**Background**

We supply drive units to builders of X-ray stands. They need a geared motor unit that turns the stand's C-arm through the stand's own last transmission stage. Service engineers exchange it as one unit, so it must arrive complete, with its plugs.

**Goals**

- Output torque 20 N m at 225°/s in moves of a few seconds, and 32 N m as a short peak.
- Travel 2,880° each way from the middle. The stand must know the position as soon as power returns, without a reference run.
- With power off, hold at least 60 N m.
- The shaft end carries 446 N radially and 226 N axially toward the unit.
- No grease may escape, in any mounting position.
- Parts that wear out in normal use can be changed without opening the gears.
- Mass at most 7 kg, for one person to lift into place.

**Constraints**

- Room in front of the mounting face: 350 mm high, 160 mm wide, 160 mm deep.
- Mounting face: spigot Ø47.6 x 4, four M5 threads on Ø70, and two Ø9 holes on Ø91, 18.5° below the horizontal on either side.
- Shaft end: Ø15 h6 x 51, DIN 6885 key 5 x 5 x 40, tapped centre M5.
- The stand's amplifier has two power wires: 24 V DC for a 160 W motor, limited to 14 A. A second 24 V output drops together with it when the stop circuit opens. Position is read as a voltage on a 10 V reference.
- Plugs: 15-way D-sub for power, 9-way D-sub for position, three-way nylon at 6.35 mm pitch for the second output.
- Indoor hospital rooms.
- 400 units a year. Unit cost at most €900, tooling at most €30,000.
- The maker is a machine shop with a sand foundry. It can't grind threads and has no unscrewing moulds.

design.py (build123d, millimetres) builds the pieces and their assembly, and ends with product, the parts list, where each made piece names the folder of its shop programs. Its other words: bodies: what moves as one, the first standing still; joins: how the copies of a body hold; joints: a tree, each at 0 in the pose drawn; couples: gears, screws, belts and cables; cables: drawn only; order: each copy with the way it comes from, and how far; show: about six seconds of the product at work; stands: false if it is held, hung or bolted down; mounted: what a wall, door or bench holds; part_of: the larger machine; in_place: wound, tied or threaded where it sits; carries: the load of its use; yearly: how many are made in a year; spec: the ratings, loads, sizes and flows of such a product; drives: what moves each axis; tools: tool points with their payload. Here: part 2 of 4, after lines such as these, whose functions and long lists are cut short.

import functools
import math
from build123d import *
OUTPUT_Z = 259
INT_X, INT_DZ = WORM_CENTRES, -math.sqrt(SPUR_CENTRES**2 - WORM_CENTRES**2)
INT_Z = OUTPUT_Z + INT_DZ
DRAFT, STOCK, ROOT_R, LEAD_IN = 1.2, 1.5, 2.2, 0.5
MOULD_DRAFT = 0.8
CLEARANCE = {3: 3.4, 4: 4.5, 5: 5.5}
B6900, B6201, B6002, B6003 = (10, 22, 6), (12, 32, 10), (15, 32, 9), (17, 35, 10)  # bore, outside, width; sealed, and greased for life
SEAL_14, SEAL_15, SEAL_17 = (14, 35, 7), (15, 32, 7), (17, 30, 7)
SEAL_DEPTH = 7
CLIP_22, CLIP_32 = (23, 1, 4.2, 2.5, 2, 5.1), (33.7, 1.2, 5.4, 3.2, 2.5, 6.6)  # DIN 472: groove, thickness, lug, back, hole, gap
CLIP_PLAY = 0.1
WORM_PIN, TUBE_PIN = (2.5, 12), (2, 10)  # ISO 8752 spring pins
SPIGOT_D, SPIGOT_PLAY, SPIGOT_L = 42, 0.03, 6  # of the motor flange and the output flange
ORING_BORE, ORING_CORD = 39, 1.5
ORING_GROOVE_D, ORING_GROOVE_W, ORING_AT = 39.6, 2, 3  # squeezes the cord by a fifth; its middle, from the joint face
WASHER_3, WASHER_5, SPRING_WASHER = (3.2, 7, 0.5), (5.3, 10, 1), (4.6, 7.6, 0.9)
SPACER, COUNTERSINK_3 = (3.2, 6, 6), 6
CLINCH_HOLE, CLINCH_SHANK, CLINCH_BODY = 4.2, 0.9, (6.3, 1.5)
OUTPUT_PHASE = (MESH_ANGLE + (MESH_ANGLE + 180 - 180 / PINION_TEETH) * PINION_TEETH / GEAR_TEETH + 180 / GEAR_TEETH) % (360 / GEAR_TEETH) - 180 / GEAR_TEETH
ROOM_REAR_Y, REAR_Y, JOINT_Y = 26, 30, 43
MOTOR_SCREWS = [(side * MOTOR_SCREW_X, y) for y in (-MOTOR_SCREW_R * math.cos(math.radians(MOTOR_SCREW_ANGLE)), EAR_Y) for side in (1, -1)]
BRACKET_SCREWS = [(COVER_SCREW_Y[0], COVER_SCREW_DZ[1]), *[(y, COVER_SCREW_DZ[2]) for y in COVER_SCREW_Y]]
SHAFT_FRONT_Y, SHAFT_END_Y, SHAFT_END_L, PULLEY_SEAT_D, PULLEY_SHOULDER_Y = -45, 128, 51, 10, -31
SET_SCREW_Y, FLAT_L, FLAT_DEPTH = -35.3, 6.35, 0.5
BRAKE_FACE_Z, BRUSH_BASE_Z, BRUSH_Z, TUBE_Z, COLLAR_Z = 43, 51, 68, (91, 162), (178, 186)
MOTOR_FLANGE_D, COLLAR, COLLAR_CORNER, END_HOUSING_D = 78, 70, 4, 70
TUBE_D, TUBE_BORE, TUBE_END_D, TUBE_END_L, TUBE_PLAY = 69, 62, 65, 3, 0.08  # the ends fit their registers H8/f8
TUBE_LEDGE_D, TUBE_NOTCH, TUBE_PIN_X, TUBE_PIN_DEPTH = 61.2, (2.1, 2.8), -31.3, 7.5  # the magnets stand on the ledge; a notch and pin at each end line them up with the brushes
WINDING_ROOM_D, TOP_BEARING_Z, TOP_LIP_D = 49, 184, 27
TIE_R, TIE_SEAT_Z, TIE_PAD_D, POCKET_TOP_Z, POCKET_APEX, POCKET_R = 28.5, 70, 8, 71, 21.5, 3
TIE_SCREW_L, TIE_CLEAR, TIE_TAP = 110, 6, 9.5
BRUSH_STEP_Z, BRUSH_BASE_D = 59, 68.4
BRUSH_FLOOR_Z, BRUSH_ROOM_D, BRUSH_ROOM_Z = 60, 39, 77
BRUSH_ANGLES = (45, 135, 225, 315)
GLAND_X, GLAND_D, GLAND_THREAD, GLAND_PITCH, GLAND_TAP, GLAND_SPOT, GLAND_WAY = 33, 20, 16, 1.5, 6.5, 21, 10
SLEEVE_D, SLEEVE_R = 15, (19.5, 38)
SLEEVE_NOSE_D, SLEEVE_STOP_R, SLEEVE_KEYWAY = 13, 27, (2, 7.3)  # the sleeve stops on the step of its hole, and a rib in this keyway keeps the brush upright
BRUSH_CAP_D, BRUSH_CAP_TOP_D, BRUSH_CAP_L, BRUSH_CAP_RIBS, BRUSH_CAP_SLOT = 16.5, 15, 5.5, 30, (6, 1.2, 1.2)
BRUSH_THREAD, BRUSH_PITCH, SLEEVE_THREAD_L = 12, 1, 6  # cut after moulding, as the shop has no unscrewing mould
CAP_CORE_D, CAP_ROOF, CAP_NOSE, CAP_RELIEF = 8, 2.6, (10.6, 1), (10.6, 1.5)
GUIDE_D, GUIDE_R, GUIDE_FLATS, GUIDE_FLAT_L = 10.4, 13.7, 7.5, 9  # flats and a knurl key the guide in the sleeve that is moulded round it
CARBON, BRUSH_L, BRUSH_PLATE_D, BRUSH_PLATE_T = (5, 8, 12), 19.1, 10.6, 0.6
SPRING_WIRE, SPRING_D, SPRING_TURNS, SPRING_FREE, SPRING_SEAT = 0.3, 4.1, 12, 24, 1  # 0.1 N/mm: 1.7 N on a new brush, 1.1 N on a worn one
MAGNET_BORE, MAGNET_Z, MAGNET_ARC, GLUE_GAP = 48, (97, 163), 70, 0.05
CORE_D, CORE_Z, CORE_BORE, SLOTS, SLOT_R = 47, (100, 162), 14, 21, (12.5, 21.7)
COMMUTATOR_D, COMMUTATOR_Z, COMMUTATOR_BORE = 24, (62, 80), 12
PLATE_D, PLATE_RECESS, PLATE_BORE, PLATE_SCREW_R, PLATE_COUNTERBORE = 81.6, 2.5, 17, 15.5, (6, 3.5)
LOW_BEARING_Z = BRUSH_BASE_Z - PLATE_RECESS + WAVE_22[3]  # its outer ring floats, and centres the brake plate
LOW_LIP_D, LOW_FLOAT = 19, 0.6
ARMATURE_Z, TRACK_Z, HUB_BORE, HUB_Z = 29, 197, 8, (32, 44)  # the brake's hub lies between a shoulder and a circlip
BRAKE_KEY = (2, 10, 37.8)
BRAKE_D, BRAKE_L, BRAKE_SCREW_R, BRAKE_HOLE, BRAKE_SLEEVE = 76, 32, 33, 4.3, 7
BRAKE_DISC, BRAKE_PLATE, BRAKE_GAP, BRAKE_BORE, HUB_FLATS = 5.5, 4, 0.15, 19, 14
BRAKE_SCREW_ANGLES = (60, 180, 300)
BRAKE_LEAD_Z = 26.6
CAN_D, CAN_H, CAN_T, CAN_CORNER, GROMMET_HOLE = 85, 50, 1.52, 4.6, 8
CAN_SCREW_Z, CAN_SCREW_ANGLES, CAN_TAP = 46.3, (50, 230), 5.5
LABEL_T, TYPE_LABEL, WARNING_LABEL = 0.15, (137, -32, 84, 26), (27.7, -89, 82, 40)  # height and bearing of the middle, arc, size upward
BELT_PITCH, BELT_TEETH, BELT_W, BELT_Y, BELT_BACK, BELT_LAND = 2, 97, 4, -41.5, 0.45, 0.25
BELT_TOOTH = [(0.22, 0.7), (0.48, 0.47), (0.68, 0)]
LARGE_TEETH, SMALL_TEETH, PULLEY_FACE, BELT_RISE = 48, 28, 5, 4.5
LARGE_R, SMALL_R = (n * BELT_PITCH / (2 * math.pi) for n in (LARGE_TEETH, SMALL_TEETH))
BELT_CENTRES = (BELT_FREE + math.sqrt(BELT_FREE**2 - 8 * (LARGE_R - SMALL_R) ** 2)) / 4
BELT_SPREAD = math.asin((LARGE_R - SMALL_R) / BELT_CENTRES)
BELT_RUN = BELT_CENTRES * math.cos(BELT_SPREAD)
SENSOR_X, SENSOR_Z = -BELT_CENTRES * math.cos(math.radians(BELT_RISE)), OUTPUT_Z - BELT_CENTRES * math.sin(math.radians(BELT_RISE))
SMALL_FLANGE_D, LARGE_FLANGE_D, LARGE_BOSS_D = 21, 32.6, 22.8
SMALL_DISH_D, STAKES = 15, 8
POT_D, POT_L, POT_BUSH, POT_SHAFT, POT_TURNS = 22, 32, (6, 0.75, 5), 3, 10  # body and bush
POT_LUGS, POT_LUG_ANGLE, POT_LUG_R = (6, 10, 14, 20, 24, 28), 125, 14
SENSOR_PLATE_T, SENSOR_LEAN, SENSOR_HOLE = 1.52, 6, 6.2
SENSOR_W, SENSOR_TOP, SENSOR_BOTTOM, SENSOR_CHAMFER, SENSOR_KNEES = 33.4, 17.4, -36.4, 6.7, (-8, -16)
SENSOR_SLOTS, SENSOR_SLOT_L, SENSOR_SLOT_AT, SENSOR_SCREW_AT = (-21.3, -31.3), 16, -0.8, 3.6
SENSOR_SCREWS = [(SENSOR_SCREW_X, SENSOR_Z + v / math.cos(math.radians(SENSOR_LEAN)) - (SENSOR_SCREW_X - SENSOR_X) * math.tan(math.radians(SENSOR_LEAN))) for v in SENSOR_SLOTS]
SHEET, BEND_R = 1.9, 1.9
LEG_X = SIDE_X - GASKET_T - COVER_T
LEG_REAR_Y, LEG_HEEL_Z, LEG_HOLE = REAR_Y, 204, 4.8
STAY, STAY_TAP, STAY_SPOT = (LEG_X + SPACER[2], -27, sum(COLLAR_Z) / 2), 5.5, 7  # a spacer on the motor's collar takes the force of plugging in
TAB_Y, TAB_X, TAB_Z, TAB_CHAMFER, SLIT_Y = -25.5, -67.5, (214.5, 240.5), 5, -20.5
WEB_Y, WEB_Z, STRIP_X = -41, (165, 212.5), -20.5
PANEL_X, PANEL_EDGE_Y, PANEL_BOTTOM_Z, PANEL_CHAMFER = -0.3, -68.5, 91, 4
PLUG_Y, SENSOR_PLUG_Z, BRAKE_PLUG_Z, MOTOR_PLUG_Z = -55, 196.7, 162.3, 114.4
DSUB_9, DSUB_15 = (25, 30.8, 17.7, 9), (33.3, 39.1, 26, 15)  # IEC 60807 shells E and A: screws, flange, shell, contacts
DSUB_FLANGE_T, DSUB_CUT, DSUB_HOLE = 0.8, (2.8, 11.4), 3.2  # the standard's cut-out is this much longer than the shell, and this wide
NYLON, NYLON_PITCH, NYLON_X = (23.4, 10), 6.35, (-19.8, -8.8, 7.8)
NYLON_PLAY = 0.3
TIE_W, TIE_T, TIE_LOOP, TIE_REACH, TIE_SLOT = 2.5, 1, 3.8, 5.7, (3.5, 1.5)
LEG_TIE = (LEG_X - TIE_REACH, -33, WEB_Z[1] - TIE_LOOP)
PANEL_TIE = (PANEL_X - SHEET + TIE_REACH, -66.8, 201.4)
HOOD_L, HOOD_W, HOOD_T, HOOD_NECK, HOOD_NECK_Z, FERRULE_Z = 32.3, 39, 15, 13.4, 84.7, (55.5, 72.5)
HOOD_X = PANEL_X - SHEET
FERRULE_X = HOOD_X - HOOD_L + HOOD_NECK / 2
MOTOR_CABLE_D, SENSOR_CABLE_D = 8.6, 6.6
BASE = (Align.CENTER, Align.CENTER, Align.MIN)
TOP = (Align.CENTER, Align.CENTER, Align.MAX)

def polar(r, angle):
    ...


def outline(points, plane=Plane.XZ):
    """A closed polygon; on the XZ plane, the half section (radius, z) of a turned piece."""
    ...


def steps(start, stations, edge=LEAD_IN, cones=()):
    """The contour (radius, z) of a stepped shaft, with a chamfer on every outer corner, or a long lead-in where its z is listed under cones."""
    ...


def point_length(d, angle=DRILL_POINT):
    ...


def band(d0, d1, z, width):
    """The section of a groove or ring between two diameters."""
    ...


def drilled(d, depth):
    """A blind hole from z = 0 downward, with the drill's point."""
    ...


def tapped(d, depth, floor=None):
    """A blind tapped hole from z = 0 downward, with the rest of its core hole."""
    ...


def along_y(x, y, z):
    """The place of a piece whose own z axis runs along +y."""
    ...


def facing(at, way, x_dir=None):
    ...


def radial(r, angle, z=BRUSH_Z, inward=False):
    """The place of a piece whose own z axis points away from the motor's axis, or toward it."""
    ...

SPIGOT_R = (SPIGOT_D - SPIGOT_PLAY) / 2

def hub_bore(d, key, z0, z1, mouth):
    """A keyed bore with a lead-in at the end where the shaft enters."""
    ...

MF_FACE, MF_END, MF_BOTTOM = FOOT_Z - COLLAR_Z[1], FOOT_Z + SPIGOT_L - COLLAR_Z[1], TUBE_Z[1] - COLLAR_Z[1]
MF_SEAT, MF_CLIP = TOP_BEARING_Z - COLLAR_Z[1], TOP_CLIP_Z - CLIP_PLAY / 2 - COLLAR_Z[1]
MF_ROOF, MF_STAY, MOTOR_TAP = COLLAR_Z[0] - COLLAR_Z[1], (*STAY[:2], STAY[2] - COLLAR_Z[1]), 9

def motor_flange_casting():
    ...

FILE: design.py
def make_motor_flange():
    c, far, bore, register = LEAD_IN, COLLAR, B6002[1] / 2, TUBE_END_D / 2
    seal_r, seal = SEAL_14[1] / 2, MF_END - SEAL_DEPTH
    with BuildPart() as flange:
        add(motor_flange_casting())
        revolve(outline([(seal_r + c, MF_END), (SPIGOT_R - c, MF_END), (SPIGOT_R, MF_END - c), (SPIGOT_R, MF_FACE), (far, MF_FACE), (far, MF_BOTTOM), (register, MF_BOTTOM), (register, MF_BOTTOM + TUBE_END_L),
                         (TOP_LIP_D / 2, MF_BOTTOM + TUBE_END_L), (TOP_LIP_D / 2, MF_SEAT), (bore, MF_SEAT), (bore, seal - c), (bore + c, seal), (seal_r, seal), (seal_r, MF_END - c)]), Axis.Z, mode=Mode.INTERSECT)
        revolve(band(ORING_GROOVE_D, SPIGOT_D, MF_FACE + ORING_AT - ORING_GROOVE_W / 2, ORING_GROOVE_W), Axis.Z, mode=Mode.SUBTRACT)
        revolve(band(bore, CLIP_32[0], MF_CLIP, CLIP_32[1] + CLIP_PLAY), Axis.Z, mode=Mode.SUBTRACT)
        with Locations(*[(x, y, MF_FACE) for x, y in MOTOR_SCREWS[:2]]):
            add(tapped(5, MOTOR_TAP), mode=Mode.SUBTRACT)
        with Locations(*[(x, y, MF_FACE) for x, y in MOTOR_SCREWS[2:]]):
            Hole(2.5)  # M5, through the ears
        with Locations(*[facing((0, y, MF_BOTTOM + TUBE_END_L), (0, 0, -1)) for y in (-TIE_R, TIE_R)]):
            add(tapped(4, TIE_CLEAR + TIE_TAP), mode=Mode.SUBTRACT)
            Cylinder(CLEARANCE[4] / 2, TIE_CLEAR, align=TOP, mode=Mode.SUBTRACT)
        with Locations(facing((TUBE_PIN_X, 0, MF_BOTTOM + TUBE_END_L), (0, 0, -1))):
            add(drilled(TUBE_PIN[0], TUBE_PIN_DEPTH), mode=Mode.SUBTRACT)
        with Locations(facing(MF_STAY, (-1, 0, 0))):
            add(tapped(3, STAY_TAP), mode=Mode.SUBTRACT)
            Cylinder(STAY_SPOT / 2, 3, align=BASE, mode=Mode.SUBTRACT)
    return flange.part


TUBE_L, TUBE_SHOULDER = TUBE_Z[1] - TUBE_Z[0], 0.15  # the shoulders stay this far short, so that the tube's ends seat
TUBE_CONTOUR = steps(-TUBE_END_L, [(TUBE_END_D - TUBE_PLAY, TUBE_SHOULDER), (TUBE_D, TUBE_L - TUBE_SHOULDER), (TUBE_END_D - TUBE_PLAY, TUBE_L + TUBE_END_L)], 0.4)
TUBE_INSIDE = [(TUBE_BORE / 2 + 0.3, TUBE_L + TUBE_END_L), (TUBE_BORE / 2, TUBE_L + TUBE_END_L - 0.3), *[(d / 2, MAGNET_Z[0] - TUBE_Z[0]) for d in (TUBE_BORE, TUBE_LEDGE_D)], (TUBE_LEDGE_D / 2, -TUBE_END_L)]


def make_motor_tube():
    with BuildPart() as tube:
        revolve(outline([*TUBE_CONTOUR, *TUBE_INSIDE]), Axis.Z)
        with Locations((TUBE_PIN_X, 0, -TUBE_END_L), (TUBE_PIN_X, 0, TUBE_L + TUBE_END_L)):
            Box(TUBE_D - TUBE_BORE, TUBE_NOTCH[0], 2 * TUBE_NOTCH[1], mode=Mode.SUBTRACT)
    return tube.part


# Brush housing, from its lower face; the casting parts at the rim
BH_H, BH_AXIS, BH_FLOOR, BH_POCKET, BH_PAD = (z - BRUSH_BASE_Z for z in (TUBE_Z[0], BRUSH_Z, BRUSH_FLOOR_Z, POCKET_TOP_Z, TIE_SEAT_Z))
BH_SEAT = LOW_BEARING_Z + B6900[2] + LOW_FLOAT - BRUSH_BASE_Z
PLATE_SCREWS = [polar(PLATE_SCREW_R, a) for a in range(0, 360, 90)]
GLAND_DRILL = GLAND_TAP + 2 * GLAND_PITCH


def brush_room(core_print=0):
    """The room round the commutator and the end of the winding, formed by a core."""
    top, shelf, wide, narrow = BH_H + STOCK, BRUSH_ROOM_Z - BRUSH_BASE_Z, WINDING_ROOM_D / 2, BRUSH_ROOM_D / 2
    with BuildPart() as room:
        with BuildSketch(Plane.XZ) as section:
            Polygon((0, BH_FLOOR), (narrow - 0.3, BH_FLOOR), (narrow + 0.3, shelf), (wide - 0.3, shelf), (wide + 0.3, top), (wide - 0.3, top + core_print + 1), (0, top + core_print + 1), align=None)
            for corner in ((wide, shelf, 0), (narrow, BH_FLOOR, 0)):
                fillet(section.vertices().sort_by_distance(corner)[0], 2)
        revolve(axis=Axis.Z)
    return room.part


@functools.cache
def brush_housing_casting():
    top, step, r = BH_H + STOCK, BRUSH_STEP_Z - BRUSH_BASE_Z, END_HOUSING_D / 2
    with BuildPart() as casting:
        revolve(outline([(0, -STOCK), (BRUSH_BASE_D / 2 - 0.2, -STOCK), (BRUSH_BASE_D / 2, step), (r - 0.3, step + 0.5), (r + 0.4, top), (0, top)]), Axis.Z)
        add(brush_room(), mode=Mode.SUBTRACT)
        with BuildSketch(Plane.XY.offset(BH_POCKET)) as pockets:  # square V pockets for the tie screws' heads
            with PolarLocations(POCKET_APEX + r / math.sqrt(2), 2, 90):
                RectangleRounded(r, r, POCKET_R, rotation=45)
        extrude(amount=-BH_POCKET - 2 * STOCK, taper=-DRAFT, mode=Mode.SUBTRACT)
        with Locations((0, -TIE_R, BH_POCKET), (0, TIE_R, BH_POCKET)):
            Cone(TIE_PAD_D / 2 - 0.1, TIE_PAD_D / 2, BH_POCKET - BH_PAD + 1, align=TOP)
    return casting.part


def make_brush_housing():
    c, far, bore, register = LEAD_IN, END_HOUSING_D, B6900[1] / 2, TUBE_END_D / 2
    core_r = (GLAND_THREAD - GLAND_PITCH) / 2
    with BuildPart() as housing:
        add(brush_housing_casting())
        revolve(outline([(bore + c, 0), (far, 0), (far, BH_H), (register, BH_H), (register, BH_H - TUBE_END_L), (LOW_LIP_D / 2, BH_H - TUBE_END_L), (LOW_LIP_D / 2, BH_SEAT), (bore, BH_SEAT), (bore, c)]), Axis.Z, mode=Mode.INTERSECT)
        with Locations((0, -TIE_R, BH_PAD), (0, TIE_R, BH_PAD)):
            Cylinder(CLEARANCE[4] / 2, BH_H, align=BASE, mode=Mode.SUBTRACT)
            Cylinder(TIE_PAD_D / 2, 2, align=TOP, mode=Mode.SUBTRACT)
        with Locations(*PLATE_SCREWS):
            Cylinder(1.5, BH_FLOOR + 1, align=BASE, mode=Mode.SUBTRACT)  # M3, through
        with Locations((TUBE_PIN_X, 0, BH_H - TUBE_END_L)):
            add(drilled(TUBE_PIN[0], TUBE_PIN_DEPTH), mode=Mode.SUBTRACT)
        with Locations(*[radial(far / 2 + 1, a, BH_AXIS) for a in BRUSH_ANGLES]):
            add(drilled(SLEEVE_D, far / 2 + 1 - SLEEVE_STOP_R), mode=Mode.SUBTRACT)
            Cylinder(SLEEVE_NOSE_D / 2, far / 2 - bore, align=TOP, mode=Mode.SUBTRACT)
            Box(*SLEEVE_KEYWAY, far / 2 - bore, align=(Align.CENTER, Align.MIN, Align.MAX), mode=Mode.SUBTRACT)
        point = GLAND_X - GLAND_DRILL - point_length(2 * core_r - GLAND_WAY)
        revolve(outline([(far, 0), (far, GLAND_SPOT / 2), (GLAND_X, GLAND_SPOT / 2), (GLAND_X, GLAND_THREAD / 2), (GLAND_X - GLAND_TAP, GLAND_THREAD / 2), (GLAND_X - GLAND_TAP, core_r), (GLAND_X - GLAND_DRILL, core_r),
                         (point, GLAND_WAY / 2), (bore, GLAND_WAY / 2), (bore, 0)], Plane.XY.offset(BH_AXIS)), Axis((0, 0, BH_AXIS), (1, 0, 0)), mode=Mode.SUBTRACT)  # M16 x 1.5 for the gland
    return housing.part


# Brush holders: z is the distance from the motor axis, less that of the piece's inner end
BRUSH_SEAT_R = COMMUTATOR_D / 2 + BRUSH_L
SLEEVE_L, GUIDE_L, CAP_SHANK_L = SLEEVE_R[1] - SLEEVE_R[0], BRUSH_SEAT_R - BRUSH_PLATE_T - GUIDE_R, SLEEVE_R[1] + 0.3 - BRUSH_SEAT_R
GUIDE_END = GUIDE_R + GUIDE_L - SLEEVE_R[0]  # in the sleeve; the cap clamps the brush's contact plate on this end
GUIDE_CONTOUR, GUIDE_BORE = steps(0, [(GUIDE_D, GUIDE_L)], 0.1), (CARBON[0] + 0.1, CARBON[1] + 0.1)
CAP_L = CAP_SHANK_L + BRUSH_CAP_L
CAP_SHANK = [(CAP_NOSE[0] / 2, 0), (CAP_NOSE[0] / 2 + 0.1, CAP_NOSE[1]), (BRUSH_THREAD / 2, CAP_NOSE[1] + 0.6), (BRUSH_THREAD / 2, CAP_SHANK_L)]


def guide_outside():
    with BuildPart() as blank:
        revolve(outline([(0, 0), *GUIDE_CONTOUR, (0, GUIDE_L)]), Axis.Z)
        with PolarLocations(GUIDE_FLATS / 2, 2):
            Box(GUIDE_D, GUIDE_D, GUIDE_FLAT_L, align=(Align.MIN, Align.CENTER, Align.MIN), mode=Mode.SUBTRACT)
    return blank.part


def make_brush_guide():
    with BuildPart() as guide:
        add(guide_outside())
        Box(*GUIDE_BORE, GUIDE_L, align=BASE, mode=Mode.SUBTRACT)
    return guide.part


def sleeve_moulding():
    slope, stop = math.tan(math.radians(MOULD_DRAFT)), SLEEVE_STOP_R - SLEEVE_R[0]
    head, nose, core = SLEEVE_D / 2 - GLUE_GAP, SLEEVE_NOSE_D / 2 - GLUE_GAP, (BRUSH_THREAD - BRUSH_PITCH) / 2
    shoulder = [(r, stop - point_length(SLEEVE_D - 2 * r)) for r in (nose, head - slope * (SLEEVE_L - stop))]
    with BuildPart() as sleeve:
        revolve(outline([(0, 0), (nose - slope * stop, 0), *shoulder, (head, SLEEVE_L), (core + slope * (SLEEVE_L - GUIDE_END), SLEEVE_L), (core, GUIDE_END), (0, GUIDE_END)]), Axis.Z)
        with BuildSketch(Plane.XY.offset(stop)):
            Rectangle(SLEEVE_KEYWAY[0] - 2 * GLUE_GAP, SLEEVE_KEYWAY[1] - 2 * GLUE_GAP, align=(Align.CENTER, Align.MIN))
        extrude(amount=-stop, taper=MOULD_DRAFT)
        with Locations((0, 0, GUIDE_R - SLEEVE_R[0])):
            add(guide_outside(), mode=Mode.SUBTRACT)
    return sleeve.part


def make_brush_sleeve():
    with BuildPart() as sleeve:
        add(sleeve_moulding())
        with Locations((0, 0, SLEEVE_L)):
            Cylinder(BRUSH_THREAD / 2, SLEEVE_THREAD_L, align=TOP, mode=Mode.SUBTRACT)
    return sleeve.part


def cap_moulding():
    rim, top, core, roof, shank = BRUSH_CAP_D / 2, BRUSH_CAP_TOP_D / 2, CAP_CORE_D / 2, CAP_L - CAP_ROOF, BRUSH_THREAD / 2
    flank = Vector(top - rim, 0, BRUSH_CAP_L)
    with BuildPart() as cap:
        with BuildSketch(Plane.XZ) as section:
            Polygon((0, roof), (core - 0.2, roof), (core, 0), *CAP_SHANK[:-1], (shank + CAP_SHANK_L * math.tan(math.radians(MOULD_DRAFT)), CAP_SHANK_L), (rim, CAP_SHANK_L), (top, CAP_L), (0, CAP_L), align=None)
            fillet([section.vertices().sort_by_distance(corner)[0] for corner in ((top, CAP_L, 0), (core, roof, 0))], 0.8)
        revolve(axis=Axis.Z)
        with PolarLocations(rim + 0.3, BRUSH_CAP_RIBS):  # the flutes between its grip ribs
            with Locations(facing(Vector(0, 0, CAP_SHANK_L) + 0.2 * flank, flank)):
                Cylinder(0.5, BRUSH_CAP_L, align=BASE, mode=Mode.SUBTRACT)
        with BuildSketch(Plane.XY.offset(CAP_L)):
            SlotOverall(*BRUSH_CAP_SLOT[:2])
        extrude(amount=-BRUSH_CAP_SLOT[2], taper=2, mode=Mode.SUBTRACT)
    return cap.part


def make_brush_cap():
    with BuildPart() as cap:
        add(cap_moulding())
        revolve(band(BRUSH_THREAD, BRUSH_CAP_D, 0, CAP_SHANK_L), Axis.Z, mode=Mode.SUBTRACT)
        revolve(band(CAP_RELIEF[0], BRUSH_CAP_D, CAP_SHANK_L - CAP_RELIEF[1], CAP_RELIEF[1]), Axis.Z, mode=Mode.SUBTRACT)
    return cap.part


# Brake plate, from its friction face, and brake cover, from the floor
PLATE_T = BRUSH_BASE_Z - BRAKE_FACE_Z
BRAKE_SCREWS = [polar(BRAKE_SCREW_R, a) for a in BRAKE_SCREW_ANGLES]
PLATE_CONTOUR = steps(0, [(PLATE_D, PLATE_T)], 0.4)
PLATE_SEAT = [(B6900[1] / 2 + 0.3, PLATE_T), (B6900[1] / 2, PLATE_T - 0.3), (B6900[1] / 2, PLATE_T - PLATE_RECESS), (PLATE_BORE / 2, PLATE_T - PLATE_RECESS)]


def make_brake_plate():
    with BuildPart() as plate:
        revolve(outline([(PLATE_BORE / 2, 0), *PLATE_CONTOUR, *PLATE_SEAT]), Axis.Z)
        with Locations(facing((0, 0, 0), (0, 0, -1), (1, 0, 0))):
            with Locations(*PLATE_SCREWS):
                CounterBoreHole(CLEARANCE[3] / 2, PLATE_COUNTERBORE[0] / 2, PLATE_COUNTERBORE[1])
        with Locations(*BRAKE_SCREWS):
            Hole(2)  # M4, through
        with Locations(*[facing((*polar(PLATE_D / 2, a), CAN_SCREW_Z - BRAKE_FACE_Z), (*polar(1, a), 0)) for a in CAN_SCREW_ANGLES]):
            add(tapped(3, CAN_TAP), mode=Mode.SUBTRACT)
    return plate.part


CAN_HOLES = [(0, BRAKE_LEAD_Z, GROMMET_HOLE), *[(a, CAN_SCREW_Z, CLEARANCE[3]) for a in CAN_SCREW_ANGLES]]


def make_brake_cover():
    with BuildPart() as cover:
        Cylinder(CAN_D / 2, CAN_H, align=BASE)
        fillet(cover.edges().sort_by(Axis.Z)[0], CAN_CORNER)  # a corner that can be spun
        offset(amount=-CAN_T, openings=cover.faces().sort_by(Axis.Z)[-1])
        for angle, z, d in CAN_HOLES:
            with Locations(facing((0, 0, z), (*polar(1, angle), 0))):
                Cylinder(d / 2, CAN_D, align=BASE, mode=Mode.SUBTRACT)
    return cover.part


# Sheet metal
def make_sensor_plate():
    w, c = SENSOR_W / 2, SENSOR_CHAMFER
    with BuildPart() as plate:
        with BuildSketch() as flat:
            Polygon((w, SENSOR_TOP - c), (w - c, SENSOR_TOP), (c - w, SENSOR_TOP), *[(-w, v) for v in SENSOR_KNEES], (c - w, SENSOR_BOTTOM), (w - c, SENSOR_BOTTOM), (w, SENSOR_BOTTOM + c), align=None)
            fillet(flat.vertices(), 1)
            Circle(SENSOR_HOLE / 2, mode=Mode.SUBTRACT)
            with Locations(*[(SENSOR_SLOT_AT, v) for v in SENSOR_SLOTS]):
                SlotOverall(SENSOR_SLOT_L, CLEARANCE[3], mode=Mode.SUBTRACT)
        extrude(amount=SENSOR_PLATE_T)
    return plate.part


def panel_holes():
    """The connector plate's openings, as (y, z)."""
    with BuildSketch() as holes:
        for (screws, _, shell, _), z in ((DSUB_9, SENSOR_PLUG_Z), (DSUB_15, MOTOR_PLUG_Z)):
            with Locations((PLUG_Y, z)):
                RectangleRounded(DSUB_CUT[1], shell + DSUB_CUT[0], 2)
                SlotCenterToCenter(screws, DSUB_HOLE, rotation=90)
        with Locations((PLUG_Y, BRAKE_PLUG_Z)):
            RectangleRounded(NYLON[1] + 2 * NYLON_PLAY, NYLON[0] + 2 * NYLON_PLAY, 0.8)
        with Locations((PANEL_TIE[1] + TIE_LOOP + TIE_SLOT[1] / 2 - 0.3, PANEL_TIE[2])):
            RectangleRounded(*TIE_SLOT[::-1], 0.4)
    return holes.sketch


def leg_holes():
    """The leg's screw holes and its slot for a cable tie, as (y, z)."""
    with BuildSketch() as holes:
        with Locations(*[(y, OUTPUT_Z + z) for y, z in BRACKET_SCREWS]):
            Circle(LEG_HOLE / 2)
        with Locations((LEG_TIE[1], LEG_TIE[2] - TIE_LOOP - TIE_SLOT[1] / 2 + 0.3)):
            RectangleRounded(*TIE_SLOT, 0.4)
    return holes.sketch


def bent(points, inner, outer, z):
    """The section of bent sheet at height z: a polygon whose listed corners are the insides and outsides of its bends."""
    with BuildSketch(Plane.XY.offset(z)) as section:
        add(outline(points, Plane.XY))
        for corners, radius in ((inner, BEND_R), (outer, BEND_R + SHEET)):
            fillet([section.vertices().sort_by_distance((*points[k], 0))[0] for k in corners], radius)
    return section.sketch

def make_bracket():
    """In the product's coordinates."""
    out, front, left, far = LEG_X - SHEET, WEB_Y - SHEET, PANEL_X - SHEET, 100
    with BuildPart() as bracket:
        extrude(bent([(LEG_X, LEG_REAR_Y), (LEG_X, WEB_Y), (PANEL_X, WEB_Y), (PANEL_X, PANEL_EDGE_Y), (left, PANEL_EDGE_Y), (left, front), (out, front), (out, LEG_REAR_Y)], (1, 5), (2, 6), PANEL_BOTTOM_Z), WEB_Z[1] - PANEL_BOTTOM_Z)
        extrude(bent([(LEG_X, LEG_REAR_Y), (LEG_X, TAB_Y), (TAB_X, TAB_Y), (TAB_X, TAB_Y + SHEET), (out, TAB_Y + SHEET), (out, LEG_REAR_Y)], (4,), (1,), TAB_Z[0]), TAB_Z[1] - TAB_Z[0])
        extrude(outline([(SLIT_Y, WEB_Z[1]), (LEG_REAR_Y, WEB_Z[1]), (LEG_REAR_Y, TAB_Z[0]), (SLIT_Y, TAB_Z[0])], Plane.YZ.offset(out)), SHEET)
        # The web narrows to a strip; the leg's rear corners and the ends of tab and plate are cropped
        extrude(outline([(-far, 0), (STRIP_X, 0), (STRIP_X, WEB_Z[0]), (-far, WEB_Z[0])]), far, both=True, mode=Mode.SUBTRACT)
        extrude(outline([(TAB_X, TAB_Z[0]), (TAB_X + TAB_CHAMFER, TAB_Z[0]), (TAB_X, TAB_Z[0] + TAB_CHAMFER)]), far, mode=Mode.SUBTRACT)
        for corner in ([(TAB_Y, WEB_Z[0]), (LEG_REAR_Y, WEB_Z[0]), (LEG_REAR_Y, LEG_HEEL_Z)], [(0, TAB_Z[1]), (LEG_REAR_Y, TAB_Z[1]), (LEG_REAR_Y, TAB_Z[0] + TAB_CHAMFER)],
                       *[[(PANEL_EDGE_Y, z), (PANEL_EDGE_Y + PANEL_CHAMFER, z), (PANEL_EDGE_Y, z + way * PANEL_CHAMFER)] for z, way in ((PANEL_BOTTOM_Z, 1), (WEB_Z[1], -1))]):
            extrude(outline(corner, Plane.YZ), far, both=True, mode=Mode.SUBTRACT)
        for holes, x in ((panel_holes(), left), (leg_holes(), out)):
            with BuildSketch(Plane.YZ.offset(x)):
                add(holes)
            extrude(amount=SHEET, mode=Mode.SUBTRACT)
        with Locations(*[along_y(x, TAB_Y, z) for x, z in SENSOR_SCREWS]):
            Cylinder(CLINCH_HOLE / 2, SHEET, align=BASE, mode=Mode.SUBTRACT)
        with Locations(facing((out, *STAY[1:]), (-1, 0, 0))):
            CounterSinkHole(CLEARANCE[3] / 2, COUNTERSINK_3 / 2, SHEET, counter_sink_angle=90)
    return bracket.part


# Standard parts
def make_ring(bore, outside, width):
    with BuildPart() as ring:
        revolve(band(bore, outside, 0, width), Axis.Z)
    return ring.part


def make_bearing_ring(size, outer):
    bore, outside, width = size
    parting = bore + 0.32 * (outside - bore)
    with BuildPart() as ring:
        revolve(band(*((parting + 0.6, outside) if outer else (bore, parting)), 0, width), Axis.Z)
        chamfer(ring.edges().filter_by(GeomType.CIRCLE).group_by(SortBy.RADIUS)[-1 if outer else 0], 0.3)
        with Locations((0, 0, width / 2)):
            Torus(parting / 2 + 0.3, 0.7 if outer else 0.73, mode=Mode.ADD if outer else Mode.SUBTRACT)
        if outer:  # the seals lie below the rings' faces
            for z in (0, width - 0.3):
                revolve(band(parting, bore + 0.7 * (outside - bore), z, 0.3), Axis.Z, mode=Mode.SUBTRACT)
    return ring.part


def make_screw(kind, d, length):
    """ISO 4762 socket, ISO 7045 pan or ISO 4017 hexagon head; the shank points to -z."""
    head, high, drive = {("socket", 3): (5.5, 3, 2.5), ("socket", 4): (7, 4, 3), ("socket", 5): (8.5, 5, 4), ("pan", 3): (5.6, 2.4, 3), ("pan", 4): (8, 3.1, 4.4), ("hexagon", 5): (9.2, 3.5, 8)}[kind, d]
    edge = {"socket": 0.1, "pan": 0.5, "hexagon": 0.15}[kind] * high
    with BuildPart() as screw:
        Cylinder(head / 2, high, align=BASE)
        (chamfer if kind == "hexagon" else fillet)(screw.edges().sort_by(Axis.Z)[-1], edge)
        with BuildSketch(Plane.XY.offset(high)):
            if kind == "pan":
                Rectangle(drive, drive / 4.5)
                Rectangle(drive / 4.5, drive)
            else:
                RegularPolygon(drive / 2, 6, major_radius=False)
        extrude(amount=-high if kind == "hexagon" else -0.55 * high, mode=Mode.INTERSECT if kind == "hexagon" else Mode.SUBTRACT)
        Cylinder(d / 2, length, align=TOP)
        chamfer(screw.edges().sort_by(Axis.Z)[0], 0.12 * d)
    return screw.part


def make_set_screw(length):
    with BuildPart() as screw:
        Cylinder(1.5, length, align=TOP)
        chamfer(screw.edges().sort_by(Axis.Z)[0], 0.36)
        with BuildSketch():
            RegularPolygon(0.75, 6, major_radius=False)
        extrude(amount=-1.5, mode=Mode.SUBTRACT)
    return screw.part


def make_countersunk_screw(length):
    """DIN 965 M3; the top of its head lies on z = 0."""
    r = COUNTERSINK_3 / 2
    with BuildPart() as screw:
        revolve(outline([(0, 0), (2.8, 0), (2.8, 2.8 - r), (1.5, 1.5 - r), (1.5, 0.3 - length), (1.2, -length), (0, -length)]), Axis.Z)
        with PolarLocations(0, 2, angular_range=180):
            Box(2.9, 0.65, 1.3, align=TOP, mode=Mode.SUBTRACT)
    return screw.part


def make_clinch_nut():
    with BuildPart() as nut:
        Cylinder(CLINCH_BODY[0] / 2, CLINCH_BODY[1], align=BASE)
        Cylinder(CLINCH_HOLE / 2, CLINCH_SHANK, align=TOP)
        Hole(1.5)
    return nut.part


def make_nut(d, flats, high):
    with BuildPart() as nut:
        with BuildSketch():
            RegularPolygon(flats / 2, 6, major_radius=False)
            Circle(d / 2, mode=Mode.SUBTRACT)
        extrude(amount=high)
    return nut.part


def make_spring_washer():
    with BuildPart() as washer:
        revolve(band(*SPRING_WASHER[:2], 0, SPRING_WASHER[2]), Axis.Z, 355)
    return washer.part


def make_key(key):
    with BuildPart() as part:
        with BuildSketch():
            SlotOverall(key[1], key[0])
        extrude(amount=key[0])
        chamfer(part.edges().group_by(Axis.Z)[0] + part.edges().group_by(Axis.Z)[-1], 0.2)
    return part.part


def make_spring_pin(size):
    """ISO 8752, as it sits in its hole; it runs from z = 0 downward."""
    d, length = size
    with BuildPart() as pin:
        Cylinder(d / 2, length, align=TOP)
        chamfer(pin.edges().filter_by(GeomType.CIRCLE), 0.1 * d)
        Hole(0.3 * d)
        Box(0.12 * d, d, length, align=(Align.CENTER, Align.MAX, Align.MAX), mode=Mode.SUBTRACT)
    return pin.part


def make_circlip(size, inside):
    """DIN 472 in a bore or DIN 471 on a shaft, sprung into its groove."""
    groove, thick, lug, back, hole, gap = size
    r, way = groove / 2, -1 if inside else 1
    eye = r + way * (lug - hole * 0.9)
    angle = math.degrees(math.asin((gap / 2 + hole * 0.9) / eye))
    eyes = [polar(eye, -90 + side * angle) for side in (1, -1)]
    with BuildPart() as clip:
        with BuildSketch():
            with Locations((0, 0 if inside else 0.2 * back)):
                Circle(r if inside else r + 0.8 * back)
            with Locations((0, -0.2 * back if inside else 0)):
                Circle(r - 0.8 * back if inside else r, mode=Mode.SUBTRACT)
            with Locations(*eyes):
                Circle(hole * 0.95)
                Circle(hole / 2, mode=Mode.SUBTRACT)
            Circle(r, mode=Mode.INTERSECT if inside else Mode.SUBTRACT)
            Rectangle(gap, 2 * groove, align=(Align.CENTER, Align.MAX), mode=Mode.SUBTRACT)
        extrude(amount=thick)
    return clip.part


def make_wave_washer(size):
    outside, inside, sheet, high = size
    wave = (high - sheet) / 2
    rims = [Edge.make_spline([(*polar(d / 2, a), wave + wave * math.cos(math.radians(3 * a))) for a in range(0, 360, 10)], periodic=True) for d in (inside, outside)]
    with BuildPart() as washer:
        extrude(Face.make_surface_from_curves(*rims), amount=sheet, dir=(0, 0, 1))
    return washer.part


def make_shaft_seal(size):
    """Type A; the air side lies on z = 0."""
    r, h, w = size[0] / 2, (size[1] - size[0]) / 2, size[2]
    ring = [(0.93, 0), (1, 0.1), (1, 0.9), (0.93, 1), (0.76, 1), (0.72, 0.95), (0.72, 0.28)]
    lip = [(0.3, 0.28), (0.25, 0.42), (0.3, 0.56), (0.41, 0.6), (0.41, 0.72), (0.3, 0.76), (0.36, 0.88), (0.23, 0.95), (0, 0.72), (0.205, 0.28), (0.22, 0)]
    with BuildPart() as seal:
        revolve(outline([*[(r + a * h, b * w) for a, b in ring], *[(r + a * w, b * w) for a, b in lip]]), Axis.Z)
        with PolarLocations(r + 0.6 * h, 4, 30):
            Box(1.6, 1.6, 0.3, align=BASE, mode=Mode.SUBTRACT)  # where the mould held its steel ring
    return seal.part


def make_end_cap(size):
    r, w = size[0] / 2, size[1]
    with BuildPart() as cap:
        revolve(outline([(0, 0.2), (r - 2, 0.2), (r - 1.8, 0), (r - 0.4, 0), (r, 0.5), (r, w - 0.5), (r - 0.4, w), (r - 1.5, w), (r - 1.5, 1.5), (0, 1.5)]), Axis.Z)
    return cap.part


def make_o_ring():
    with BuildPart() as ring:
        Torus((ORING_BORE + ORING_CORD) / 2, ORING_CORD / 2)
    return ring.part


def make_label(d, arc, high):
    """A blank film label on a cylinder, centred on +x."""
    with BuildPart() as label:
        revolve(band(d, d + 2 * LABEL_T, -high, 2 * high), Axis.Z)
        with BuildSketch(Plane.YZ):
            RectangleRounded(d * math.sin(math.radians(arc / 2)), high, 3)
        extrude(amount=d, mode=Mode.INTERSECT)
    return label.part


# The motor's active parts and the brake
def make_magnet():
    with BuildPart() as magnet:
        with BuildSketch(Plane.XZ.rotated((0, 0, -MAGNET_ARC / 2))):
            with Locations((MAGNET_BORE / 2, 0)):
                Rectangle((TUBE_BORE - MAGNET_BORE) / 2 - GLUE_GAP, MAGNET_Z[1] - MAGNET_Z[0], align=(Align.MIN, Align.MIN))
        revolve(axis=Axis.Z, revolution_arc=MAGNET_ARC)
    return magnet.part


def coil_sides(gap):
    """The slots' section, less a gap for their lining."""
    low, high = SLOT_R[0] + gap, SLOT_R[1] - gap
    half = lambda r: r * math.tan(math.pi / SLOTS) - 1.2 - gap
    with BuildSketch() as slots:
        with PolarLocations(0, SLOTS):
            Polygon((low, -half(low)), (high, -half(high)), (high, half(high)), (low, half(low)), align=None)
    return slots.sketch


def make_armature_core():
    with BuildPart() as core:
        with BuildSketch():
            Circle(CORE_D / 2)
            Circle(CORE_BORE / 2, mode=Mode.SUBTRACT)
            add(coil_sides(0), mode=Mode.SUBTRACT)
            with PolarLocations(CORE_D / 2, SLOTS):
                Rectangle(5, 1.8, mode=Mode.SUBTRACT)
        extrude(amount=CORE_Z[1] - CORE_Z[0])
    return core.part


def make_armature_winding():
    length, r, neck = CORE_Z[1] - CORE_Z[0], SLOT_R[1] + 0.2, COMMUTATOR_Z[1] - CORE_Z[0]
    with BuildPart() as winding:
        extrude(coil_sides(0.1), length)
        for points in ([(10, length), (r, length), (r, length + 13), (10, length + 13)], [(8, 0), (r, 0), (r, -11), (COMMUTATOR_D / 2 + 1, neck + 4), (COMMUTATOR_D / 2 + 1, neck), (8, neck)]):
            with BuildSketch(Plane.XZ) as head:
                add(outline(points, Plane.XY))
                fillet(head.vertices().sort_by_distance((*points[2], 0))[0], 7)
            revolve(axis=Axis.Z)
    return winding.part


def make_commutator():
    r, length = COMMUTATOR_D / 2, COMMUTATOR_Z[1] - COMMUTATOR_Z[0]
    with BuildPart() as commutator:
        revolve(outline([(COMMUTATOR_BORE / 2, 0), (r, 0), (r, length - 4), (r + 1.5, length - 4), (r + 1.5, length), (COMMUTATOR_BORE / 2, length)]), Axis.Z)
        with PolarLocations(r + 0.5, SLOTS):
            Box(3, 0.5, length, align=BASE, mode=Mode.SUBTRACT)
    return commutator.part


def make_brush_plate():
    with BuildPart() as plate:
        Cylinder(BRUSH_PLATE_D / 2, BRUSH_PLATE_T, align=BASE)
        Cylinder((SPRING_D - SPRING_WIRE) / 2, BRUSH_PLATE_T + SPRING_SEAT, align=BASE)
        Cylinder(0.6, BRUSH_L - CARBON[2] - SPRING_SEAT, align=BASE)  # the copper lead inside the spring
    return plate.part


def make_brush_spring():
    rise = BRUSH_L - CARBON[2] - BRUSH_PLATE_T - SPRING_WIRE
    with BuildPart() as spring:
        with BuildLine():
            coil = Helix(rise / SPRING_TURNS, rise, SPRING_D / 2, center=(0, 0, BRUSH_PLATE_T + SPRING_WIRE / 2))
        with BuildSketch(Plane(origin=coil @ 0, z_dir=coil % 0)):
            Circle(SPRING_WIRE / 2)
        sweep(is_frenet=True)
    return spring.part


def make_brush_carbon():
    with BuildPart() as carbon:
        with Locations((0, 0, BRUSH_L - CARBON[2])):
            Box(*CARBON[:2], CARBON[2] + 1, align=BASE)
            Cylinder((SPRING_D - SPRING_WIRE) / 2, SPRING_SEAT, align=TOP)
        with Locations(Location((0, 0, BRUSH_SEAT_R), (90, 0, 0))):
            Cylinder(COMMUTATOR_D / 2, 2 * CARBON[1], mode=Mode.SUBTRACT)
    return carbon.part


def make_brake_body():
    low = BRAKE_DISC + BRAKE_PLATE + BRAKE_GAP
    with BuildPart() as body:
        revolve(band(BRAKE_BORE, BRAKE_D, low, BRAKE_L - low), Axis.Z)
        chamfer(body.edges().filter_by(GeomType.CIRCLE).group_by(Axis.Z)[-1], 0.8)
        with Locations(*BRAKE_SCREWS):
            Cylinder(BRAKE_SLEEVE / 2, low + 1, align=BASE)
            Hole(BRAKE_HOLE / 2)
        with Locations((BRAKE_D / 2, 0, BRAKE_FACE_Z - BRAKE_LEAD_Z)):
            Box(6, 4, 2.5, mode=Mode.SUBTRACT)  # where the leads come out
    return body.part


def make_brake_armature():
    with BuildPart() as plate:
        revolve(band(BRAKE_BORE, BRAKE_D - 1, BRAKE_DISC, BRAKE_PLATE), Axis.Z)
        with Locations(*BRAKE_SCREWS):
            Hole(BRAKE_SLEEVE / 2 + 0.2)
    return plate.part


def make_brake_disc():
    """It floats on the hub's hexagon, so that it comes off the brake plate when the coil pulls."""
    with BuildPart() as disc:
        with BuildSketch():
            Circle(BRAKE_SCREW_R - BRAKE_SLEEVE / 2 - 1)
            RegularPolygon(HUB_FLATS / 2 + 0.03, 6, major_radius=False, mode=Mode.SUBTRACT)
        extrude(amount=BRAKE_DISC)
    return disc.part


def make_brake_hub():
    length = HUB_Z[1] - HUB_Z[0]
    with BuildPart() as hub:
        with BuildSketch():
            RegularPolygon(HUB_FLATS / 2, 6, major_radius=False)
        extrude(amount=length)
        chamfer(hub.edges().group_by(Axis.Z)[0], LEAD_IN)
        add(hub_bore(HUB_BORE, BRAKE_KEY[0], 0, length, 0.2), mode=Mode.SUBTRACT)
    return hub.part


def make_suppressor(length, width, high):
    with BuildPart() as body:
        Box(length, width, high, align=BASE)
        fillet(body.edges().filter_by(Axis.Z), min(length, width) / 3)
    return body.part


# Sensor, belt and pulleys
def belt_point(s, h):
    """The point that lies s along the belt from the large pulley, and h outside its pitch line."""
    a, wrap = BELT_SPREAD, SMALL_R * (math.pi - 2 * BELT_SPREAD)
    if s < BELT_RUN:
        return (LARGE_R + h) * math.sin(a) + s * math.cos(a), (LARGE_R + h) * math.cos(a) - s * math.sin(a)
    if (s := s - BELT_RUN) < wrap:
        x, y = polar(SMALL_R + h, math.degrees(math.pi / 2 - a - s / SMALL_R))
        return BELT_CENTRES + x, y
    if (s := s - wrap) < BELT_RUN:
        return BELT_CENTRES + (SMALL_R + h) * math.sin(a) - s * math.cos(a), -(SMALL_R + h) * math.cos(a) - s * math.sin(a)
    return polar(LARGE_R + h, math.degrees(a - math.pi / 2 - (s - BELT_RUN) / LARGE_R))


def make_belt():
    half = [(u, -BELT_LAND - depth) for u, depth in BELT_TOOTH]
    inside = [belt_point((k + 0.5) * BELT_PITCH + u, h) for k in range(BELT_TEETH) for u, h in [(-u, h) for u, h in half[::-1]] + half]
    large, small = belt_point(0, BELT_BACK), belt_point(BELT_RUN, BELT_BACK)
    with BuildPart() as belt:
        with BuildSketch():
            with BuildLine():
                Line(small, large)
                ThreePointArc(large, (-LARGE_R - BELT_BACK, 0), (large[0], -large[1]))
                Line((large[0], -large[1]), (small[0], -small[1]))
                ThreePointArc((small[0], -small[1]), (BELT_CENTRES + SMALL_R + BELT_BACK, 0), small)
            make_face()
            add(outline(inside, Plane.XY), mode=Mode.SUBTRACT)
        extrude(amount=BELT_W / 2, both=True)
    return belt.part


def pulley_teeth(count, tooth, centre, turned):
    """A pulley's section, with a groove under that tooth of the belt."""
    x, y = belt_point((tooth + 0.5) * BELT_PITCH, 0)
    r = count * BELT_PITCH / (2 * math.pi) - BELT_LAND
    with BuildSketch() as section:
        Circle(r)
        with PolarLocations(r - 0.1, count, math.degrees(math.atan2(y, x - centre)) - BELT_RISE - turned):
            Circle(0.7, mode=Mode.SUBTRACT)
    return section.sketch


HUB_END = SET_SCREW_Y - BELT_Y + 2.7


def make_small_pulley():
    f, r, bore = PULLEY_FACE / 2, SMALL_FLANGE_D / 2, PULLEY_SEAT_D / 2
    with BuildPart() as pulley:
        extrude(pulley_teeth(SMALL_TEETH, 35, BELT_CENTRES, OUTPUT_PHASE), f, both=True)
        revolve(outline([(0, -f - 1), (r - 2.5, -f - 1), (r, -f - 0.7), (r, -f), (0, -f)]), Axis.Z)
        revolve(outline([(0, f), (r, f), (r, f + 0.8), (r - 2, f + 0.8), (r - 2, HUB_END + 1), (0, HUB_END + 1)]), Axis.Z)
        with Locations(facing((0, 0, -f - 1), (0, 0, -1))):
            CounterSinkHole(bore, bore + 1.2, counter_sink_angle=120)
            Cone(SMALL_DISH_D / 2 - 0.8, SMALL_DISH_D / 2, 0.2, align=TOP, mode=Mode.SUBTRACT)
        with Locations(facing((0, 0, SET_SCREW_Y - BELT_Y), (1, 0, 0))):
            Cylinder(1.5, r, align=BASE, mode=Mode.SUBTRACT)
    return pulley.part


SENSOR_TURN = -90  # the potentiometer's flat and set screw point up


def make_large_pulley():
    f, r = PULLEY_FACE / 2, LARGE_BOSS_D / 2
    with BuildPart() as pulley:
        extrude(pulley_teeth(LARGE_TEETH, 85, 0, SENSOR_TURN), f, both=True)
        Cylinder(r, PULLEY_FACE + 2)
        Cylinder(5.5, HUB_END, align=BASE)
        with Locations(facing((0, 0, -f - 1), (0, 0, -1))):
            CounterSinkHole(POT_SHAFT / 2, POT_SHAFT / 2 + 1, counter_sink_angle=90)
            with PolarLocations(r - 0.4, STAKES, -5):
                Box(1, 3.5, 0.6, mode=Mode.SUBTRACT)  # stake marks
        with Locations(facing((0, 0, SET_SCREW_Y - BELT_Y), (1, 0, 0))):
            Cylinder(1.5, r, align=BASE, mode=Mode.SUBTRACT)
    return pulley.part


def make_pulley_flange():
    r, f = LARGE_FLANGE_D / 2, PULLEY_FACE / 2
    with BuildPart() as flange:
        revolve(outline([(LARGE_BOSS_D / 2, f), (r - 1.5, f), (r, f + 0.4), (r, f + 0.9), (r - 1.5, f + 0.5), (LARGE_BOSS_D / 2, f + 0.5)]), Axis.Z)
    return flange.part


def make_pot_body():
    """The panel face lies on z = 0, the bush points to -z."""
    with BuildPart() as body:
        Cylinder(POT_D / 2, POT_L, align=BASE)
        chamfer(body.edges().filter_by(GeomType.CIRCLE), 0.6)
        revolve(band(POT_D - 0.6, POT_D, POT_L / 2 + 0.7, 0.6), Axis.Z, mode=Mode.SUBTRACT)
        Cylinder(POT_BUSH[0] / 2, POT_BUSH[2], align=TOP)
        Cylinder(POT_SHAFT / 2 + 0.02, 2 * POT_BUSH[2], mode=Mode.SUBTRACT)
        with Locations(*[Location((0, 0, z), (0, 0, POT_LUG_ANGLE)) for z in POT_LUGS]):
            with Locations((POT_D / 2 - 1, 0)):
                Box(POT_LUG_R - POT_D / 2 + 1, 2, 0.5, align=(Align.MIN, Align.CENTER, Align.CENTER))
    return body.part


def make_pot_shaft():
    reach = TAB_Y - BELT_Y + 0.5
    with BuildPart() as shaft:
        with Locations((0, 0, POT_BUSH[2])):
            Cylinder(POT_SHAFT / 2, reach + POT_BUSH[2], align=TOP)
        with Locations((POT_SHAFT / 2 - 0.3, 0, SET_SCREW_Y - TAB_Y)):
            Box(1, POT_SHAFT, 5, align=(Align.MIN, Align.CENTER, Align.CENTER), mode=Mode.SUBTRACT)
    return shaft.part


# Connectors and fittings
def d_shape(length, width, radius):
    lean = width * math.tan(math.radians(10))
    with BuildSketch() as shape:
        Polygon((-length / 2, -width / 2), (length / 2, -width / 2), (length / 2 - lean, width / 2), (lean - length / 2, width / 2), align=None)
        fillet(shape.vertices(), radius)
    return shape.sketch


def contacts(count):
    return [(2.77 * (k - (n - 1) / 2), y) for n, y in ((count // 2 + 1, -1.42), (count // 2, 1.42)) for k in range(n)]


def make_dsub_shell(size):
    """The flange lies below z = 0, the mating shell points to +z."""
    screws, flange, shell, count = size
    with BuildPart() as part:
        with BuildSketch():
            RectangleRounded(flange, 12.5, 1)
            with Locations((screws / 2, 0), (-screws / 2, 0)):
                Circle(1.55, mode=Mode.SUBTRACT)
        extrude(amount=-DSUB_FLANGE_T)
        extrude(d_shape(shell + 0.8, 9.1, 2.6), 5.8)
        extrude(d_shape(shell + 2.4, 10.7, 2.6), -4)
        extrude(d_shape(shell - 0.2, 8.1, 2.1), 6, both=True, mode=Mode.SUBTRACT)
        with Locations((0, 0, 3.3)):
            with GridLocations(4, 9.1, count // 3, 2):
                Box(2, 0.5, 1.6, mode=Mode.SUBTRACT)  # earthing dimples
    return part.part


def make_dsub_insert(size, depth):
    with BuildPart() as insert:
        extrude(d_shape(size[2] - 0.2, 8.1, 2.1), -depth)
        with Locations(*contacts(size[3])):
            Cylinder(0.5, 5, align=BASE)
    return insert.part


def make_jack_post():
    with BuildPart() as post:
        Cylinder(2.35, 4.9, align=BASE)
        Cylinder(1.5, 7, align=TOP)
        chamfer(post.edges().group_by(Axis.Z)[0] + post.edges().group_by(Axis.Z)[-1], 0.3)
        with Locations((0, 0, 4.9)):
            Cylinder(1.25, 4, align=TOP, mode=Mode.SUBTRACT)
    return post.part


def make_screw_lock():
    with BuildPart() as screw:
        revolve(outline([(0, -7.5), (1.5, -7.5), (1.5, 0), (2.6, 0), (2.6, 0.6), (1.5, 0.6), (1.5, 2.8), (2.1, 2.8), (2.1, 3.8), (0, 3.8)]), Axis.Z)
        with BuildSketch(Plane.XY.offset(0.6)):
            RegularPolygon(2.25, 6, major_radius=False)
        extrude(amount=1.6)
        with Locations((0, 0, 3.8)):
            Box(0.6, 5, 1.2, mode=Mode.SUBTRACT)
    return screw.part


def make_hood():
    """Angled D-sub hood, from the middle of its mouth: the body points to -x, the cable leaves downward."""
    w, neck, low, wall = HOOD_W / 2, HOOD_NECK - HOOD_L, HOOD_NECK_Z - MOTOR_PLUG_Z, 1.6
    axis, end = FERRULE_X - HOOD_X, FERRULE_Z[1] - MOTOR_PLUG_Z
    with BuildPart() as hood:
        with BuildSketch(Plane.XZ) as side:
            Polygon((0, w), (-HOOD_L, w), (-HOOD_L, low), (neck, low), (neck, -w), (0, -w), align=None)
            fillet(side.vertices().sort_by_distance((-HOOD_L, w, 0))[0], 11)
            fillet(side.vertices().sort_by_distance((neck, -w, 0))[0], 4)
        extrude(amount=HOOD_T / 2, both=True)
        fillet([e for f in hood.faces().filter_by(Axis.Y) for e in f.edges() if e.center().X < -0.1 and e.center().Z > low + 0.1], 1.2)
        with BuildSketch(Plane((axis, 0, low))):
            RectangleRounded(HOOD_NECK, HOOD_T, 1.3)
        with BuildSketch(Plane((axis, 0, end))):
            RectangleRounded(10, 8, 1.3)
        loft()
        with BuildSketch(Plane((axis, 0, low))):  # the cable's tube rises out of the neck's slopes
            Ellipse(HOOD_NECK / 2 - 2, HOOD_T / 2 - 0.2)
        with BuildSketch(Plane((axis, 0, end))):
            Circle(5.6)
        loft()
        with BuildSketch(Plane.XZ):  # the room for the cores
            with Locations((wall - HOOD_L, 0)):
                RectangleRounded(HOOD_L - wall + 10, DSUB_15[2] + 2, 5, align=(Align.MIN, Align.CENTER))
        extrude(amount=HOOD_T / 2 - wall, both=True, mode=Mode.SUBTRACT)
        with Locations((axis, 0, -5)):
            Cylinder(MOTOR_CABLE_D / 2 + 0.2, 50, align=TOP, mode=Mode.SUBTRACT)
        with Locations(*[facing((0, 0, side * DSUB_15[0] / 2), (-1, 0, 0)) for side in (1, -1)]):
            Cylinder(1.5, 6.5, align=BASE, mode=Mode.SUBTRACT)
        for side in (1, -1):  # grip ribs
            with BuildSketch(Plane.XZ.offset(side * HOOD_T / 2)):
                for x, length in ((-25.6, 27), (-21.6, 21)):
                    with Locations((x, -2.7)):
                        SlotOverall(length, 1.2, rotation=90)
            extrude(amount=side * 0.9)
        with BuildSketch(Plane.XZ):  # the seam between its halves
            add(outline([(1, w + 1), (-HOOD_L - 1, w + 1), (-HOOD_L - 1, w - 0.3), (1, w - 0.3)], Plane.XY))
        extrude(amount=0.15, both=True, mode=Mode.SUBTRACT)
    return hood.part


def make_nylon_connector():
    """Three-way panel housing at 6.35 pitch, along x in the product's place; it latches on the plate."""
    (high, wide), (rear, step, front), left = NYLON, NYLON_X, PANEL_X - SHEET
    ways = [facing((rear, 0, k * NYLON_PITCH), (1, 0, 0)) for k in (-1, 0, 1)]
    with BuildPart() as housing:
        with BuildSketch(Plane.YZ.offset(step)):
            RectangleRounded(wide, high, 1)
        extrude(amount=front - step)
        with Locations(*ways):
            Cylinder(3.9, step - rear, align=BASE)
        for side in (1, -1):
            z = side * high / 2
            extrude(outline([(step + 1, z), (left - 2.5, z + side * 1.2), (left, z + side * 1.2), (left, z)]), 3, both=True)  # latch
            extrude(outline([(PANEL_X, z), (PANEL_X, z + side * 3.2), (PANEL_X + 2, z + side * 3.2), (PANEL_X + 6, z)]), wide / 2 - 1, both=True)  # stop
        with BuildSketch(Plane.YZ.offset(front)):
            RectangleRounded(wide - 2, high - 2.4, 1)
        extrude(amount=-13, mode=Mode.SUBTRACT)
        with Locations(*ways):
            Cylinder(2.2, 8, align=BASE, mode=Mode.SUBTRACT)
        with Locations(*[w * Pos(0, 0, step - rear) for w in ways[1:]]):
            Cylinder(1.05, 13, align=BASE)  # contact pins
    return housing.part


def terminal_barrel(reach, bend):
    """The plane at the bend of a ring terminal's neck; its z runs along the barrel."""
    x, z = polar(1, bend)
    return Plane((reach, 0, 0.38), (0, 1, 0), (x, 0, z))


def make_ring_terminal(reach, bend, start):
    with BuildPart() as terminal:
        with BuildSketch():
            Circle(2.85)
            Rectangle(reach + 0.38, 2.4, align=(Align.MIN, Align.CENTER))
            Circle(1.6, mode=Mode.SUBTRACT)
        extrude(amount=0.75)
        with Locations(terminal_barrel(reach, bend)):
            Box(2.4, 0.75, start, align=BASE)
            with Locations((0, 0, start - 0.5)):
                Cylinder(1.65, 5, align=BASE)
    return terminal.part


def make_terminal_sleeve(length):
    with BuildPart() as sleeve:
        revolve(outline([(1.65, 0), (2.3, 0), (2.7, 2), (2.7, length), (2, length), (1.65, 4.5)]), Axis.Z)
    return sleeve.part


def make_cable_tie(r, reach=0, head=0):
    """Drawn closed round a bundle on the z axis; with a reach, also round a strip of sheet at -x."""
    with BuildPart() as tie:
        with BuildSketch():
            for grow, mode in ((TIE_T, Mode.ADD), (0, Mode.SUBTRACT)):
                Circle(r + grow, mode=mode)
                if reach:
                    Rectangle(reach + grow, 2 * (r + grow), align=(Align.MAX, Align.CENTER), mode=mode)
        extrude(amount=TIE_W / 2, both=True)
        with BuildSketch(Plane((*polar(r + TIE_T / 2, head), 0), (0, 0, 1), (*polar(1, head), 0))):
            RectangleRounded(4.7, 5, 1)
        extrude(amount=3.6)
    return tie.part


def make_grommet():
    """Sleeve grommet; the cover's outer face lies on z = 0."""
    r, inner = GROMMET_HOLE / 2, -CAN_T - 0.4
    with BuildPart() as grommet:
        with BuildSketch(Plane.XZ) as section:
            Polygon((1.8, inner - 1.3), (5.3, inner - 1.3), (5.3, inner), (r, inner), (r, 0), (5.5, 0), (5.5, 5), (2.7, 5), (2.7, 7), (1.8, 7), align=None)
            fillet(section.vertices().sort_by_distance((5.5, 5, 0))[0], 2.5)
        revolve(axis=Axis.Z)
    return grommet.part


CLAMP_Z, CLAMP_SCREW = (17, 24.5), 8.3


def clamp_jaw(side):
    """One jaw of the gland's saddle clamp; the cable runs along z, the jaws part along y."""
    with BuildSketch(Plane.XY.offset(CLAMP_Z[0])) as jaw:
        Circle(9)
        Rectangle(22.5, 8)
        Rectangle(30, 30, align=(Align.CENTER, Align.MIN if side > 0 else Align.MAX), mode=Mode.INTERSECT)
        Rectangle(30, 0.6, mode=Mode.SUBTRACT)
        Circle(MOTOR_CABLE_D / 2, mode=Mode.SUBTRACT)
    return jaw.sketch


def make_gland():
    """The shoulder lies on z = 0, the thread points to -z."""
    r, bore = GLAND_D / 2, MOTOR_CABLE_D / 2 + 0.2
    with BuildPart() as gland:
        revolve(outline([(bore, -5.5), (GLAND_THREAD / 2, -5.5), (GLAND_THREAD / 2, 0), (r, 0), (r, 11.3), (r - 0.4, 11.7), (r - 1.4, 11.7), (r - 1.4, 13.3), (bore, 13.3)]), Axis.Z)
        with BuildSketch(Plane.XY.offset(13.3)):
            RegularPolygon(10.5, 6, major_radius=False, rotation=30)
            Circle(bore, mode=Mode.SUBTRACT)
        extrude(amount=CLAMP_Z[0] - 0.5 - 13.3)
        extrude(clamp_jaw(1), -0.5)
        extrude(clamp_jaw(1), CLAMP_Z[1] - CLAMP_Z[0])
        with Locations(*[along_y(side * CLAMP_SCREW, 0, sum(CLAMP_Z) / 2) for side in (1, -1)]):
            Cylinder(1.5, 10, align=BASE, mode=Mode.SUBTRACT)
    return gland.part


def make_gland_saddle():
    with BuildPart() as saddle:
        extrude(clamp_jaw(-1), CLAMP_Z[1] - CLAMP_Z[0])
        with Locations(*[facing((side * CLAMP_SCREW, -4, sum(CLAMP_Z) / 2), (0, -1, 0)) for side in (1, -1)]):
            Cylinder(CLEARANCE[3] / 2, 10, mode=Mode.SUBTRACT)
            Cylinder(3, 5, align=BASE, mode=Mode.SUBTRACT)
    return saddle.part


# Places
OUTPUT = along_y(0, 0, OUTPUT_Z) * Rot(0, 0, OUTPUT_PHASE)
INTERMEDIATE = along_y(INT_X, 0, INT_Z)
SENSOR = along_y(SENSOR_X, 0, SENSOR_Z)
FLANGE = along_y(0, JOINT_Y, OUTPUT_Z)
BRAKE = facing((0, 0, BRAKE_FACE_Z), (0, 0, -1), (1, 0, 0))
GLAND = facing((GLAND_X, 0, BRUSH_Z), (1, 0, 0), (0, 1, 0))
SENSOR_PLUG = facing((PANEL_X, PLUG_Y, SENSOR_PLUG_Z), (-1, 0, 0), (0, 0, 1))
MOTOR_PLUG = facing((PANEL_X + DSUB_FLANGE_T, PLUG_Y, MOTOR_PLUG_Z), (1, 0, 0), (0, 0, -1))
POST_Z = [SENSOR_PLUG_Z + side * DSUB_9[0] / 2 for side in (1, -1)]
SHIELD_TAG, EARTH_TAG = (6.9, 90, 5), (5, 55, 4)  # reach to the bend, its angle, where the sleeve begins
SHIELD_SLEEVE, EARTH_SLEEVE = 10.5, 7
SHIELD = facing((PANEL_X + DSUB_FLANGE_T, PLUG_Y, POST_Z[0]), (1, 0, 0), (0, *polar(1, -13)))
EARTH = facing((PANEL_X + DSUB_FLANGE_T, PLUG_Y, POST_Z[1]), (1, 0, 0), (0, *polar(1, 168)))
SHIELD_BARREL, EARTH_BARREL = (place * terminal_barrel(*tag[:2]).location * Pos(0, 0, tag[2]) for place, tag in ((SHIELD, SHIELD_TAG), (EARTH, EARTH_TAG)))
SENSOR_FACE_Y = TAB_Y - SENSOR_PLATE_T
PULLEY_FLATS = (PULLEY_SEAT_D / 2 - FLAT_DEPTH, POT_SHAFT / 2 - 0.3)


def on_cable(points, k, toward=(0, -1, 0)):
    """The place of a tie or marker at a point of a cable, its x axis turned toward a direction."""
    way = (Vector(points[k + 1]) - Vector(points[k - 1])).normalized()
    return facing(points[k], way, Vector(toward) - way * way.dot(Vector(toward)))


# Cable ways
MOTOR_CABLE = [(GLAND_X - 6, 0, BRUSH_Z), (GLAND_X + 20, 0, BRUSH_Z), (61, -4.5, 65.5), (63, -14, 62), (60, -26, 57.5), (52, -40, 51.5), (39.5, -50, 44.5), (25, -56, 39.5), (9, -58, 38), (-7, -57, 39), (-19, -56, 42.5),
               (-26, PLUG_Y, 48.5), (FERRULE_X, PLUG_Y, FERRULE_Z[0] + 2), (FERRULE_X, PLUG_Y, MOTOR_PLUG_Z - 14)]
TIED = range(4, 12)  # the points of the motor cable along which the brake leads are tied to it


def beneath(k):
    """A point of the motor cable, its x axis turned to the outside of the loop."""
    return on_cable(MOTOR_CABLE, k, ((MOTOR_CABLE[k][0] - 12) / 40, -0.3, -1))
